Hand-over after a visit to a builder of press-transfer tooling. They need a bellows vacuum suction cup to pick oiled steel sheet from a stack and carry it between presses. Dozens of cups hang on one tool. Press shops replace them as wear parts, so they want 20,000 a year of this size.

**Lift and grip**
- The rating is a static pull of 46.7 kg (458 N) on dry sheet, and 200 N sideways on dry sheet. Their venturis give 80 kPa of vacuum.
- In work a cup takes a quarter to half of the lift rating and a quarter of the side rating. The sheet then carries oil, which must not float the cup off.

**Fit**
- It screws onto a male 3/8-18 NPT nipple, which also carries the vacuum. There is no other supply and no other fixing.
- Fitters use 22 mm or 7/8 inch spanners and have no room for anything larger.
- The clear landing area on the sheet is 130 mm across.
- Free height is 65 mm at most, from the mounting face to the sheet.
- The robot moves fast, so a cup may weigh 150 g at most.

**Motion and duty**
- Stack height varies, so the cup must give at least 20 mm and then stop firmly. It must seal on a sheet lying 5 degrees out of level, and spring back by itself when vented.
- Expect ten picks a minute over two shifts, with drawing oil on everything and sheet up to 60 °C.

It is a middle-priced product. Cups are bought by the dozen, so cost counts, but a dropped sheet stops a press line.

We have a toolroom, machining, sheet-metal work, plastics and rubber presses and an assembly bench. Regular suppliers cover castings, forgings, springs, fasteners, plating and bar stock.

The designer's answer:

**What 458 N asks of the lip**

At 80 kPa, 458 N needs 458 / 0.08 = 5,725 mm² of area, a circle 85 mm across. That is the effective circle under load, when the vacuum has drawn the lip inward, so the free lip must be larger.

A 90 mm lip with the same edge would seal at about 86 mm and lose the rating almost as soon as it drew in. I choose a 114.3 mm lip. Its sealing circle is about 110 mm across, so it can draw in 12 mm a side before the rating is lost. Before it flattens, it leaves nearly 8 mm all round in the 130 mm landing area.

**One fold or two**

The cup has to give 20 mm. One fold takes 18.5 mm of height, from the foot of the crown to the waist, and the cup then stands 55.0 mm free. A second fold of that size would make it 73.5 mm, over the 65 mm allowed. One fold and a deep skirt give 24 mm together, so one is enough.

The fold's walls are 2.6 mm above and 2.8 mm below, so they bend easily. Its rim is a solid ring, 4.9 mm high and about 7.7 mm deep radially, which keeps the fold round under vacuum. The hollow corners where the wall hinges have radii of 2 mm or more, because they flex at every pick.

**A skirt that flattens but does not cave in**

The skirt's back slopes at 33 degrees and its sole at 20, so it thickens inward. It is under 5 mm thick at the outermost groove and about 7.5 mm at 70 mm across. A thin skirt of even wall would flatten more readily, but the full lift would draw it in at the waist. Twelve tapered ribs stiffen its back and run out onto a band near the lip. The skirt between them can still bend.

**Oil**

A smooth sole would trap a film of oil and slide. I cut eleven grooves round the sole, 1 mm wide and up to 2.6 mm deep. Thirty-six radial channels part the ridges into cleats. Oil and air run inward along the channels to the waist.

The channels stop at the outermost groove, so a smooth land nearly 8 mm wide seals without a break. The outer ridges stand back by up to 0.4 mm, so they cannot lift the land off the sheet. The grooves get shallower toward the lip, which leaves about 3 mm of skirt or more over each.

**Stopping the stroke without closing the port**

Eight pads under the crown reach the sheet 22.1 mm below the crown's face and end the stroke at 46.1 - 22.1 = 24 mm. A continuous ring would be simpler, but it would shut off the air when it landed. The slits between the pads are at least 2 mm wide and 15 mm high: 8 × 2 × 15 = 240 mm². The port's narrowest bore, 14 mm, has 154 mm², so the pads do not throttle it.

At their tips the pads are 37.5 mm across and the waist's bore is 45 mm. That leaves 3.7 mm a side for the waist to draw in. Plain rubber pads would fold under a side load, so a stiff leg from the hub stands in each.

**The body's material and mould**

The body is nitrile of 60 Shore A, which stands drawing oil and 60 °C and springs back unaided. Natural rubber would swell in the oil. Softer nitrile would seal sooner but hold its shape less well at full lift.

The outside waist, 60.5 mm under an 82.4 mm fold, is an undercut, so a split ring forms it. Inside, the 67 mm fold cavity must come off the core through the 45 mm waist. That is a stretch of 67 / 45, or 49%. The 6 mm radius inside the waist opens the bore enough to keep it below half.

**The hub: nylon round a brass thread**

The rubber needs a stiff core with a taper thread. Without its port and boss, a hub of this shape has about 10 cm³; in brass that is 85 g and would put the cup over 150 g. Aluminium would meet the mass, but each hub would need casting and then threading. A thread cut straight into nylon would creep under the steady wedging of the nipple.

So the hub is PA6-GF30, injection moulded round a turned brass insert. At 20,000 a year both moulds are worth having.

The spanner boss is part of the insert. Nylon flats would see an estimated 60 MPa at their edges at only 10 N m. A fitter used to steel fittings can exceed that, and a cracked boss could drop a sheet. With brass flats, the spanner's torque goes straight into the thread and not through the nylon. The fitting instructions still limit tightening to 10 N m, since the taper wedges its port harder with every turn.

**Following the pull from nipple to rubber**

- Insert to hub: two 21 mm bands stand on a 20 mm barrel. Their shoulders have 64 mm² together, so 458 N puts 7 MPa on the nylon. Over each band the nylon is 1.3 mm high, so its shear is 458 / (π × 21 × 2.6) = 2.7 MPa.
- Flange: it is 53 mm across on a 32 mm collar. With all the pull at its edge, bending at the root is 458 × 10.5 / (π × 32) / (4.2² / 6) = 16 MPa, which is modest for this nylon. Further in, pockets core out the collar and leave only 2.2 mm over them, so a pull test must prove that section.
- Flange to rubber: the pull presses the flange up against the rubber over it. Less its holes, that ring has about 1,300 mm², so the pressure is 0.35 MPa. Rubber also runs through eight 4 mm holes, so the joint does not rest on the bond alone.

**Three seals and no loose ones**

The lip seals on the sheet, and the taper thread seals on its nipple with tape or paste. The seam between brass and nylon could leak, so the rubber beneath it runs in to a 19 mm throat and covers the 21 mm seam by 1 mm. The cup holds no O-ring, hose, cable or bought component. The venturi and valves stay on the tool.

**Making and replacing it**

1. Turn and thread the insert and mill its flats, then mould the hub round it, with the flats setting its angle in the mould.
2. Prime the flange and the insert's lower end, and push the hub into the top of the rubber mould. The boss's flats clock each leg over its pad, and plungers hold the hub by two slots in the boss.
3. Transfer mould the body, open the ring, strip the cup off the core, trim it and test it for leaks.
4. In the press shop, seal the nipple and tighten the cup by its flats only. A worn cup is replaced whole.

**Check against the brief**

- 458 N static on dry sheet: to be tested. I estimate 460 to 480 N at 80 kPa, which is little margin. On oil I estimate about 420 N. That is below the dry rating but well above the 229 N of working load.
- 200 N sideways, dry: to be tested. At 458 N of clamping it needs friction of 0.44. The legs are the weak spot, at an estimated 36 MPa, close to what a moulded knit line should carry.
- Working side load of 50 N on oil: to be tested. With half the lift rating hung on the cup as well, about 420 - 229 = 191 N still clamps the sheet, so it needs friction of 0.26. That is a lot on oil and depends on the cleats.
- Nipple: met, with a true tapered 3/8-18 NPT thread. Its seal at 10 N m is to be tested.
- Spanner: met, with 22 mm flats 8.9 mm high.
- Landing area: met, 114.3 mm free and at most about 125 mm if the skirt swings flat about the waist, against 130 mm.
- Free height: met, 55.0 mm against 65 mm.
- Mass: to be weighed. It is specified at 145 g, as the volumes suggest, against 150 g. Outside the 20 mm barrel, the boss has 1.3 cm³ of brass in place of nylon, which accounts for about 9 g of that.
- Give of 20 mm with a firm stop: 24 mm by geometry. The closing force and the return are to be tested.
- Sheet 5 degrees out: across the 110 mm sealing circle that is 9.6 mm, well inside the stroke. Sealing is to be tested.
- Duty, oil and 60 °C: nitrile suits them; flex life is to be tested.
- Cost: not costed.

Two trade-offs remain. The area inside the 60.5 mm waist gives at most 2,875 mm² × 0.08 = 230 N to hold the hub down. Heavy sheets therefore open the fold, from about 15 kg by estimate, and hang on it while the cleats grip. Half the lift rating is 23 kg, so this will happen in ordinary work. The buyer must be asked whether a sheet may hang on the open fold between presses; if not, the body needs a wider waist. The brass boss also leaves the nylon collar alone to hold the insert. Before release, tests must prove that it does so at 458 N of pull and at 200 N sideways.

design.py (build123d, millimetres) builds the pieces and their assembly, and ends with product, the parts list, where each made piece names the folder of its shop programs. Its other words: bodies: what moves as one, the first standing still; joins: how the copies of a body hold; joints: a tree, each at 0 in the pose drawn; holds_by: the pair that keeps a setting, or hand, or load; order: each copy with the way it comes from, and how far; show: about six seconds of the product at work; flexes: a piece that bends as the hinge; part_of: the larger machine; yearly: how many are made in a year; spec: the ratings, loads, sizes and flows of such a product; turn: leaves its place by turning; tools: tool points with their payload.

FILE: design.py
"""Bellows vacuum cup for oiled sheet: 114.3 mm lip, one fold, female 3/8 NPT port."""

from math import atan, ceil, cos, degrees, radians, sin, tan

from build123d import *


# Levels are measured from the face of the crown, which is the origin of body and hub.
FREE_HEIGHT = 46.1
COMPRESSED_HEIGHT = 22.1
STROKE = FREE_HEIGHT - COMPRESSED_HEIGHT
TILT = 8  # each way, about the waist
CLOCKING = 35  # of the flats and ribs about the port

# Bellows body, outside
CROWN_D = 57.2
SHOULDER_WIDTH = 2
SHOULDER_HEIGHT = 3
SHOULDER_R = 6
CROWN_FOOT_Z = -7.4
CROWN_FOOT_R = 2.5
FOLD_SLOPE = 37
FOLD_D = 82.4
FOLD_TOP_Z = -14.6
FOLD_BOTTOM_Z = -19.5
LEDGE_R = 2.5
EDGE_R = 0.6
WAIST_D = 60.5
WAIST_R = 2
SKIRT_SLOPE = 33
BAND_TOP_D = 108.5
BAND_FOOT_D = 110
BAND_HEIGHT = 7  # above the sealing line
BAND_ROOT_R = 2  # where the skirt flexes against the band
LIP_D = 114.3
LIP_HEIGHT = 1.8  # of its outer edge above the sealing line
LIP_R = 1.5
RIBS = 12
RIB_TIP_D = 70
RIB_TIP_SINK = 0.05
RIB_END_D = 107
RIB_HALF_ANGLE = 19  # each rib is the back of a cone that lies in the skirt

# Bellows body, inside
CROWN_THICKNESS = 7.1
THROAT_D = 19  # the rubber seals the seam between brass and nylon
UPPER_WALL = 2.6  # of the fold; the hub's flange keeps it round
LOWER_WALL = 2.8
HINGE_R = 4.5  # fills the fold's rim out to a stiff ring
WAIST_INSIDE_R = 6  # the waist stretches by less than half as it leaves the core
SOLE_SLOPE = 20  # the skirt thickens toward the waist, which keeps both from caving in under the full lift
LAND_D = 95  # inside the smooth sealing land
GROOVES = 11  # round the sole; they core out the skirt, and the ridges between them wipe off the oil
GROOVE_PITCH = 2
GROOVE_WIDTH = 1
GROOVE_ROOT_R = 0.4
GROOVE_DEPTH = 2.6
SKIRT_WALL = 3  # at least, over any groove
RELIEF = 0.4  # the outer ridges stand back from the land, so that they never lift it off the sheet
RELIEVED_RIDGES = 4
CHANNELS = 36  # part the ridges into cleats
CHANNEL_WIDTH = 1
CHANNEL_DEPTH = 1
PADS = 8
PAD_CIRCLE_D = 32  # they clear the waist when vacuum draws it in
PAD_WIDTH = 6.8
PAD_SLIT = 2
PAD_DRAFT = 2.5  # also of the hub's legs inside them
PAD_TREAD = 2  # depth of two grooves like the sole's

# Hub
COLLAR_D = 32
HUB_DRAFT = 1
FLANGE_D = 53
FLANGE_ROOT = 4.2  # thickness
FLANGE_RIM = 4  # thickness
FLANGE_R = 0.8
KEY_HOLE_D = 4  # one between each two legs
KEY_CIRCLE_D = 42
POCKET_CIRCLE_D = 25
POCKET_WIDTH = 1.6
POCKET_ARC = 26
POCKET_DEPTH = 3.4
POCKET_R = 0.5
LEG_WIDTH = 4
LEG_ARC = 13
LEG_LENGTH = 13.5
LEG_R = 0.6

# Thread insert; its port is female 3/8-18 NPT to ASME B1.20.1
NPT_PITCH = 25.4 / 18
NPT_GAUGE_D = 15.926  # pitch diameter at the mouth
NPT_TAPER = 1 / 16  # on the diameter
NPT_ANGLE = 60
NPT_FLAT = 0.1  # at crest and root
MOUTH_D = 17.8
BACK_MOUTH_D = 16.4  # takes the feather edge off the last thread
INSERT_LENGTH = 14.5
BOSS_D = 25
BOSS_HEIGHT = 8.9
FLATS = 22  # for a 22 mm or 7/8 inch spanner, 10 N m at most
BOSS_EDGE_R = 0.3
SLOT_ROOT_D = 23
SLOT_Z = -5.6  # from the mouth
SLOT_WIDTH = 1.4
BARREL_D = 20  # takes the wedging of the taper thread
KNURL_D = 21  # two bands of straight knurl, pitch 0.8, drawn plain
KNURL_WIDTH = 1.5
UNDERCUT_WIDTH = 1.3

# Levels and slopes
FLANGE_BOTTOM_Z = BOSS_HEIGHT - INSERT_LENGTH
SEAL_Z = -FREE_HEIGHT
BAND_Z = SEAL_Z + BAND_HEIGHT
NPT_HEIGHT = (NPT_PITCH / 2 - NPT_FLAT) / tan(radians(NPT_ANGLE / 2))
NECK_LENGTH = INSERT_LENGTH - 2 * KNURL_WIDTH - UNDERCUT_WIDTH
FOLD_RISE, SKIRT_RISE, SOLE_RISE = (tan(radians(a)) for a in (FOLD_SLOPE, SKIRT_SLOPE, SOLE_SLOPE))
WAIST_APEX = WAIST_D / 2 + WAIST_R - WAIST_R / sin(radians(FOLD_SLOPE + SKIRT_SLOPE) / 2)
GROOVE_RADII = [(LAND_D - GROOVE_WIDTH) / 2 - groove * GROOVE_PITCH for groove in range(GROOVES)]
SEAL_RADIUS = LIP_D / 2 - (LIP_HEIGHT - LIP_R) * SKIRT_RISE - LIP_R / cos(radians(SKIRT_SLOPE))


def skirt_z(r):
    """Level of the skirt's back at radius r."""
    return SEAL_Z + LIP_HEIGHT + (LIP_D / 2 - r) * SKIRT_RISE


def sole_z(r):
    """Level of the sealing land and the inner cleats' faces at radius r."""
    return SEAL_Z + LIP_R - LIP_R / cos(radians(SOLE_SLOPE)) + (SEAL_RADIUS - r) * SOLE_RISE


def npt_minor(depth):
    """Diameter over the port's crests at a depth below its mouth."""
    return NPT_GAUGE_D - NPT_HEIGHT - depth * NPT_TAPER


def meeting(a, rise_a, b, rise_b):
    """Where two slopes meet, each given by a point (r, z) and its rise."""
    r = (b[1] - a[1] + rise_a * a[0] - rise_b * b[0]) / (rise_a - rise_b)
    return r, a[1] + rise_a * (r - a[0])


def half_section(corners):
    """A sketch in the XZ plane through corners (r, z), or (r, z, radius) where they are rounded."""
    with BuildSketch(Plane.XZ) as section:
        Polygon(*[corner[:2] for corner in corners], align=None)
        for r, z, radius in (corner for corner in corners if len(corner) == 3):
            fillet(section.vertices().sort_by_distance((r, z, 0))[0], radius)
    return section.sketch


def facing_down(z):
    """The plane of an underside at that level."""
    return Plane((0, 0, z), x_dir=(1, 0, 0), z_dir=(0, 0, -1))


def arc_slots(plane, circle_d, width, arc):
    """A sketch of curved slots on a circle, one in line with each stop pad."""
    with BuildLine() as middle:
        CenterArc((0, 0), circle_d / 2, -arc / 2, arc)
    with BuildSketch(plane) as slots:
        with PolarLocations(0, PADS):
            SlotArc(middle.edge(), width)
    return slots.sketch


LEAD_IN = (MOUTH_D - npt_minor(0)) / (2 - NPT_TAPER)
LEAD_OUT = INSERT_LENGTH - (BACK_MOUTH_D - npt_minor(INSERT_LENGTH)) / (2 + NPT_TAPER)
WAIST_Z = skirt_z(WAIST_APEX)
LIP_EDGE = (LIP_D / 2, SEAL_Z + LIP_HEIGHT)


def outside_corners():
    """The body's outline from the crown's edge down to the lip's edge."""
    return [
        (CROWN_D / 2 - SHOULDER_WIDTH, 0),
        (CROWN_D / 2, -SHOULDER_HEIGHT, SHOULDER_R),
        (CROWN_D / 2, CROWN_FOOT_Z, CROWN_FOOT_R),
        (CROWN_D / 2 + (CROWN_FOOT_Z - FOLD_TOP_Z) / FOLD_RISE, FOLD_TOP_Z, LEDGE_R),
        (FOLD_D / 2, FOLD_TOP_Z, EDGE_R),
        (FOLD_D / 2, FOLD_BOTTOM_Z, EDGE_R),
        (WAIST_APEX + (FOLD_BOTTOM_Z - WAIST_Z) / FOLD_RISE, FOLD_BOTTOM_Z, LEDGE_R),
        (WAIST_APEX, WAIST_Z, WAIST_R),
        (LIP_D / 2 - (BAND_HEIGHT - LIP_HEIGHT) / SKIRT_RISE, BAND_Z, BAND_ROOT_R),
        (BAND_TOP_D / 2, BAND_Z, EDGE_R),
        (BAND_FOOT_D / 2, skirt_z(BAND_FOOT_D / 2)),
        LIP_EDGE,
    ]


def inside_corners():
    """The vacuum chamber from the sealing line up to the crown's underside."""
    upper = (CROWN_D / 2, CROWN_FOOT_Z - UPPER_WALL / cos(radians(FOLD_SLOPE)))
    lower = (WAIST_APEX, WAIST_Z + LOWER_WALL / cos(radians(FOLD_SLOPE)))
    sole = (SEAL_RADIUS, sole_z(SEAL_RADIUS))
    land, level = GROOVE_RADII[0], GROOVE_RADII[RELIEVED_RIDGES]
    return [
        (*meeting(LIP_EDGE, 1 / SKIRT_RISE, sole, -SOLE_RISE), LIP_R),
        (land, sole_z(land)),
        (land, sole_z(land) + RELIEF),
        (level, sole_z(level)),
        (*meeting(sole, -SOLE_RISE, lower, FOLD_RISE), WAIST_INSIDE_R),
        (*meeting(lower, FOLD_RISE, upper, -FOLD_RISE), HINGE_R),
        (*meeting(upper, -FOLD_RISE, (0, -CROWN_THICKNESS), 0), CROWN_FOOT_R),
    ]


def hub_corners():
    """Collar and buried flange, from the collar's edge down to the flange's underside."""
    lean = tan(radians(HUB_DRAFT))
    root_z = FLANGE_BOTTOM_Z + FLANGE_ROOT
    return [
        (COLLAR_D / 2, 0),
        (COLLAR_D / 2, root_z, FLANGE_R),
        (FLANGE_D / 2, FLANGE_BOTTOM_Z + FLANGE_RIM),
        (FLANGE_D / 2 - FLANGE_RIM * lean, FLANGE_BOTTOM_Z, FLANGE_R),
    ]


def insert_corners():
    """The insert's barrel, its knurled bands and the undercut between them, measured from its mouth."""
    upper_band_end = NECK_LENGTH + KNURL_WIDTH
    return [
        (BARREL_D / 2, -BOSS_HEIGHT),
        (BARREL_D / 2, -NECK_LENGTH),
        (KNURL_D / 2, -NECK_LENGTH),
        (KNURL_D / 2, -upper_band_end),
        (BARREL_D / 2, -upper_band_end),
        (BARREL_D / 2, -upper_band_end - UNDERCUT_WIDTH),
        (KNURL_D / 2, -upper_band_end - UNDERCUT_WIDTH),
        (KNURL_D / 2, -INSERT_LENGTH),
    ]


def thread_groove():
    """The right-handed taper thread that shows in the port, from behind the insert to above its mouth."""
    turns = ceil(INSERT_LENGTH / NPT_PITCH) + 1
    z = (1 / 2 - turns) * NPT_PITCH
    with BuildLine():
        helix = Helix(NPT_PITCH, turns * NPT_PITCH, npt_minor(-z) / 2, center=(0, 0, z), cone_angle=degrees(atan(NPT_TAPER / 2)))
    path = Wire([helix.edge().trim(turn / turns, (turn + 1) / turns) for turn in range(turns)])
    root = npt_minor(-z) / 2 + NPT_HEIGHT
    opening = NPT_PITCH - NPT_FLAT / 3
    inner = root - (opening - NPT_FLAT) / 2 / tan(radians(NPT_ANGLE / 2))
    vee = half_section([(inner, z - opening / 2), (root, z - NPT_FLAT / 2), (root, z + NPT_FLAT / 2), (inner, z + opening / 2)])
    with BuildPart() as groove:
        sweep(vee, path, is_frenet=True)
    return groove.part


def make_thread_insert():
    """Brass port and spanner boss; its origin is the middle of its mouth."""
    barrel = half_section([(0, -BOSS_HEIGHT), *insert_corners(), (0, -INSERT_LENGTH)])
    slot = half_section([
        (SLOT_ROOT_D / 2, SLOT_Z + SLOT_WIDTH / 2), (COLLAR_D / 2, SLOT_Z + SLOT_WIDTH / 2),
        (COLLAR_D / 2, SLOT_Z - SLOT_WIDTH / 2), (SLOT_ROOT_D / 2, SLOT_Z - SLOT_WIDTH / 2)])
    bore = half_section([
        (0, 0), (MOUTH_D / 2, 0), (npt_minor(LEAD_IN) / 2, -LEAD_IN), (npt_minor(LEAD_OUT) / 2, -LEAD_OUT),
        (BACK_MOUTH_D / 2, -INSERT_LENGTH), (0, -INSERT_LENGTH)])
    groove = thread_groove()
    with BuildPart() as insert:
        # Boss with two flats, which stands on the hub's collar
        with BuildSketch(Plane.XY.offset(-BOSS_HEIGHT)):
            Circle(BOSS_D / 2)
            Rectangle(COLLAR_D, FLATS, mode=Mode.INTERSECT)
        extrude(amount=BOSS_HEIGHT)
        fillet(insert.edges().group_by(Axis.Z)[-1], BOSS_EDGE_R)
        # One groove, which the flats part into two slots
        revolve(slot, Axis.Z, mode=Mode.SUBTRACT)
        # Barrel and threaded port
        revolve(barrel, Axis.Z)
        revolve(bore, Axis.Z, mode=Mode.SUBTRACT)
        add(groove, mode=Mode.SUBTRACT)
    return insert.part


def make_hub():
    """Glass-filled nylon, moulded round the insert: collar, keyed flange and legs."""
    flange = half_section([(0, 0), *hub_corners(), (0, FLANGE_BOTTOM_Z)])
    seat = half_section([
        (0, 0), *[(r, z + BOSS_HEIGHT) for r, z in insert_corners()], (0, FLANGE_BOTTOM_Z)])
    pockets = arc_slots(Plane.XY.offset(FLANGE_BOTTOM_Z), POCKET_CIRCLE_D, POCKET_WIDTH, POCKET_ARC)
    legs = arc_slots(facing_down(FLANGE_BOTTOM_Z), PAD_CIRCLE_D, LEG_WIDTH, LEG_ARC)
    with BuildPart() as hub:
        # Collar and flange
        revolve(flange, Axis.Z)
        # The insert's room
        revolve(seat, Axis.Z, mode=Mode.SUBTRACT)
        # Holes through which the rubber locks the flange
        with BuildSketch(Plane.XY.offset(FLANGE_BOTTOM_Z)):
            with PolarLocations(KEY_CIRCLE_D / 2, PADS, start_angle=180 / PADS):
                Circle(KEY_HOLE_D / 2)
        extrude(amount=FLANGE_ROOT, taper=HUB_DRAFT, mode=Mode.SUBTRACT)
        # Pockets that core out the collar
        extrude(pockets, POCKET_DEPTH, taper=HUB_DRAFT, mode=Mode.SUBTRACT)
        floor_z = FLANGE_BOTTOM_Z + POCKET_DEPTH
        floors = hub.faces(Select.LAST).filter_by(Plane.XY).filter_by_position(Axis.Z, floor_z - POCKET_R, floor_z + POCKET_R)
        fillet(floors.edges(), POCKET_R)
        # Legs that stiffen the rubber stop pads, which lean on the waist under a side load
        extrude(legs, LEG_LENGTH, taper=PAD_DRAFT)
        underside = hub.faces().filter_by(Plane.XY).sort_by(SortBy.AREA)[-1]
        fillet([edge for edge in underside.edges() if legs.distance_to(edge @ 0.5) < LEG_R / 2], LEG_R)
    return hub.part


def rib():
    """One rib along +x: its crest runs from the skirt near the waist to the band's edge."""
    tip = Vector(RIB_TIP_D / 2, 0, skirt_z(RIB_TIP_D / 2) - RIB_TIP_SINK)
    crest = Vector(RIB_END_D / 2, 0, BAND_Z) - tip
    along = crest.rotate(Axis.Y, RIB_HALF_ANGLE)
    sunk = SKIRT_WALL / 2
    skirt_back = half_section([
        (WAIST_D / 2, WAIST_Z), (RIB_END_D / 2, WAIST_Z),
        (RIB_END_D / 2, skirt_z(RIB_END_D / 2) - sunk), (WAIST_D / 2, skirt_z(WAIST_D / 2) - sunk)])
    with BuildPart() as one:
        with Locations(Plane(tip, x_dir=along.cross(Vector(0, -1, 0)), z_dir=along)):
            Cone(0, crest.length * tan(radians(RIB_HALF_ANGLE)), crest.length, align=(Align.CENTER, Align.CENTER, Align.MIN))
        revolve(skirt_back, Axis.Z, mode=Mode.INTERSECT)
    return one.part


def sole_grooves():
    """The section of the grooves, square to the sole; they grow shallower toward the lip, where the skirt is thinner."""
    with BuildSketch(Plane.XZ) as grooves:
        for r in GROOVE_RADII:
            skirt = (skirt_z(r) - sole_z(r)) * cos(radians(SKIRT_SLOPE))
            depth = min(GROOVE_DEPTH, skirt - SKIRT_WALL)
            with Locations((r, sole_z(r))):
                RectangleRounded(GROOVE_WIDTH, 2 * depth, GROOVE_ROOT_R, rotation=-SOLE_SLOPE)
    return grooves.sketch


def channel():
    """One channel along +x, from the outermost groove in to the waist; it stays clear of the sealing land."""
    outer, inner = GROOVE_RADII[0], PAD_CIRCLE_D / 2
    section = half_section([
        (inner, sole_z(inner) + CHANNEL_DEPTH), (outer, sole_z(outer) + CHANNEL_DEPTH), (outer, sole_z(outer)),
        (inner, sole_z(outer))])
    with BuildPart() as one:
        extrude(section, CHANNEL_WIDTH / 2, both=True)
    return one.part


def rubber_form():
    """All that the mould shapes: crown, fold, ribbed skirt, cleats and stop pads."""
    one_rib, one_channel, grooves = rib(), channel(), sole_grooves()
    shell = half_section([
        (0, 0), *outside_corners(), *inside_corners(),
        (THROAT_D / 2, -CROWN_THICKNESS), (THROAT_D / 2, FLANGE_BOTTOM_Z), (0, FLANGE_BOTTOM_Z)])
    with BuildPart() as body:
        # Crown, fold, waist, skirt and lip, from a section between two ribs
        revolve(shell.rotate(Axis.Z, 180 / RIBS), Axis.Z)
        with PolarLocations(0, RIBS):
            add(one_rib)
        # Rings of cleats, parted by grooves and channels for air and oil
        revolve(grooves.rotate(Axis.Z, 180 / RIBS), Axis.Z, mode=Mode.SUBTRACT)
        with PolarLocations(0, CHANNELS):
            add(one_channel, mode=Mode.SUBTRACT)
        # Grooved stop pads, which land on the sheet at the end of the stroke
        with BuildSketch(facing_down(-CROWN_THICKNESS)):
            Circle((PAD_CIRCLE_D + PAD_WIDTH) / 2)
            Circle((PAD_CIRCLE_D - PAD_WIDTH) / 2, mode=Mode.SUBTRACT)
            with PolarLocations(PAD_CIRCLE_D / 2, PADS, start_angle=180 / PADS):
                Rectangle(PAD_CIRCLE_D, PAD_SLIT, mode=Mode.SUBTRACT)
        extrude(amount=COMPRESSED_HEIGHT - CROWN_THICKNESS, taper=PAD_DRAFT)
        with BuildSketch(Plane.XY.offset(-COMPRESSED_HEIGHT)):
            for groove_d in (PAD_CIRCLE_D + GROOVE_PITCH, PAD_CIRCLE_D - GROOVE_PITCH):
                Circle((groove_d + GROOVE_WIDTH) / 2)
                Circle((groove_d - GROOVE_WIDTH) / 2, mode=Mode.SUBTRACT)
        extrude(amount=PAD_TREAD, mode=Mode.SUBTRACT)
    return body.part


def make_bellows_body():
    """Nitrile of 60 Shore A, cured round the hub's flange and through its holes."""
    form, hub = rubber_form(), make_hub()
    with BuildPart() as body:
        add(form)
        Cylinder(KNURL_D / 2, -FLANGE_BOTTOM_Z, align=(Align.CENTER, Align.CENTER, Align.MAX), mode=Mode.SUBTRACT)
        add(hub, mode=Mode.SUBTRACT)
    return body.part


if __name__ == "__main__":
    assembly = Compound(children=[
        Location((0, 0, FREE_HEIGHT), (0, 0, CLOCKING)) * make_bellows_body(),  # Bellows body-1
        Location((0, 0, FREE_HEIGHT), (0, 0, CLOCKING)) * make_hub(),  # Hub-1
        Location((0, 0, FREE_HEIGHT + BOSS_HEIGHT), (0, 0, CLOCKING)) * make_thread_insert(),  # Thread insert-1
    ])

product = {
    "name": "Bellows vacuum suction cup, 114.3 mm, 3/8 NPT",
    "yearly": 20000,
    "part_of": "press-transfer robot",
    "pieces": {
        "Bellows body": {"folder": "bellows_body", "material": "rubber NBR", "finish": "black rubber"},
        "Hub": {"folder": "hub", "material": "PA6-GF30", "finish": "#d9ded8 plastic"},
        "Thread insert": {"folder": "thread_insert", "material": "brass C360", "finish": "brass"},
    },
    "bodies": {"lip": ["Bellows body-1"], "hub": ["Hub-1", "Thread insert-1"]},
    "joins": [["Hub-1", "Thread insert-1", "overmould"], ["Bellows body-1", "Hub-1", "overmould"]],
    # Nothing slides or pivots: vacuum folds the rubber, which is also the guide and the return spring.
    # The stroke ends where the pads meet the sheet, which is no piece of the cup.
    # The cup tilts alike to every side and gives a little sideways
    "joints": [{
        "name": "bellows", "type": "turn-slide", "on": "lip", "moves": "hub", "at": [0, 0, FREE_HEIGHT + WAIST_Z],
        "axis": [0, 0, -1], "about": [0, 1, 0], "range": {"slide": [0, STROKE], "turn": [-TILT, TILT]},
        "flexes": "Bellows body-1", "holds_by": "load"}],
    # Above about 15 kg the fold opens and the sheet hangs on it, held by the skirt's cleats.
    "tools": [{"on": "Bellows body-1", "at": [0, 0, 0], "payload_kg": 46.7}],
    # Nothing is pushed on: the hub is moulded round the insert, then the rubber round the hub
    "order": [
        {"put": ["Thread insert-1"]},
        {"put": ["Hub-1"], "from": [0, 0, -1], "travel": 20},
        {"put": ["Bellows body-1"], "from": [0, 0, -1], "travel": 30},
    ],
    "show": [
        {"move": {"bellows.turn": TILT}, "seconds": 1.2},
        {"move": {"bellows.turn": -TILT}, "seconds": 1.2},
        {"move": {"bellows.turn": 0}, "seconds": 0.5},
        {"move": {"bellows.slide": STROKE}, "seconds": 1.2},
        {"move": {"bellows.slide": 0}, "seconds": 1.9},
    ],
    "spec": {
        "size": [LIP_D, LIP_D, FREE_HEIGHT + BOSS_HEIGHT],
        "grams": 145,
        # The port is cut as a true tapered helix, since a plain tapped bore would be parallel and would not seal.
        "mates": [["Thread insert-1", "3/8 NPT"]],
        "loads": [
            {"on": "Thread insert-1", "newtons": 458, "way": [0, 0, 1]},
            {"on": "Thread insert-1", "newtons": 200, "way": [1, 0, 0]},
        ],
        "flows": [{"of": "air", "bar": -0.8, "in": [0, 0, 2], "out": [0, 0, FREE_HEIGHT + BOSS_HEIGHT - 2], "bore": 13}],
    },
}
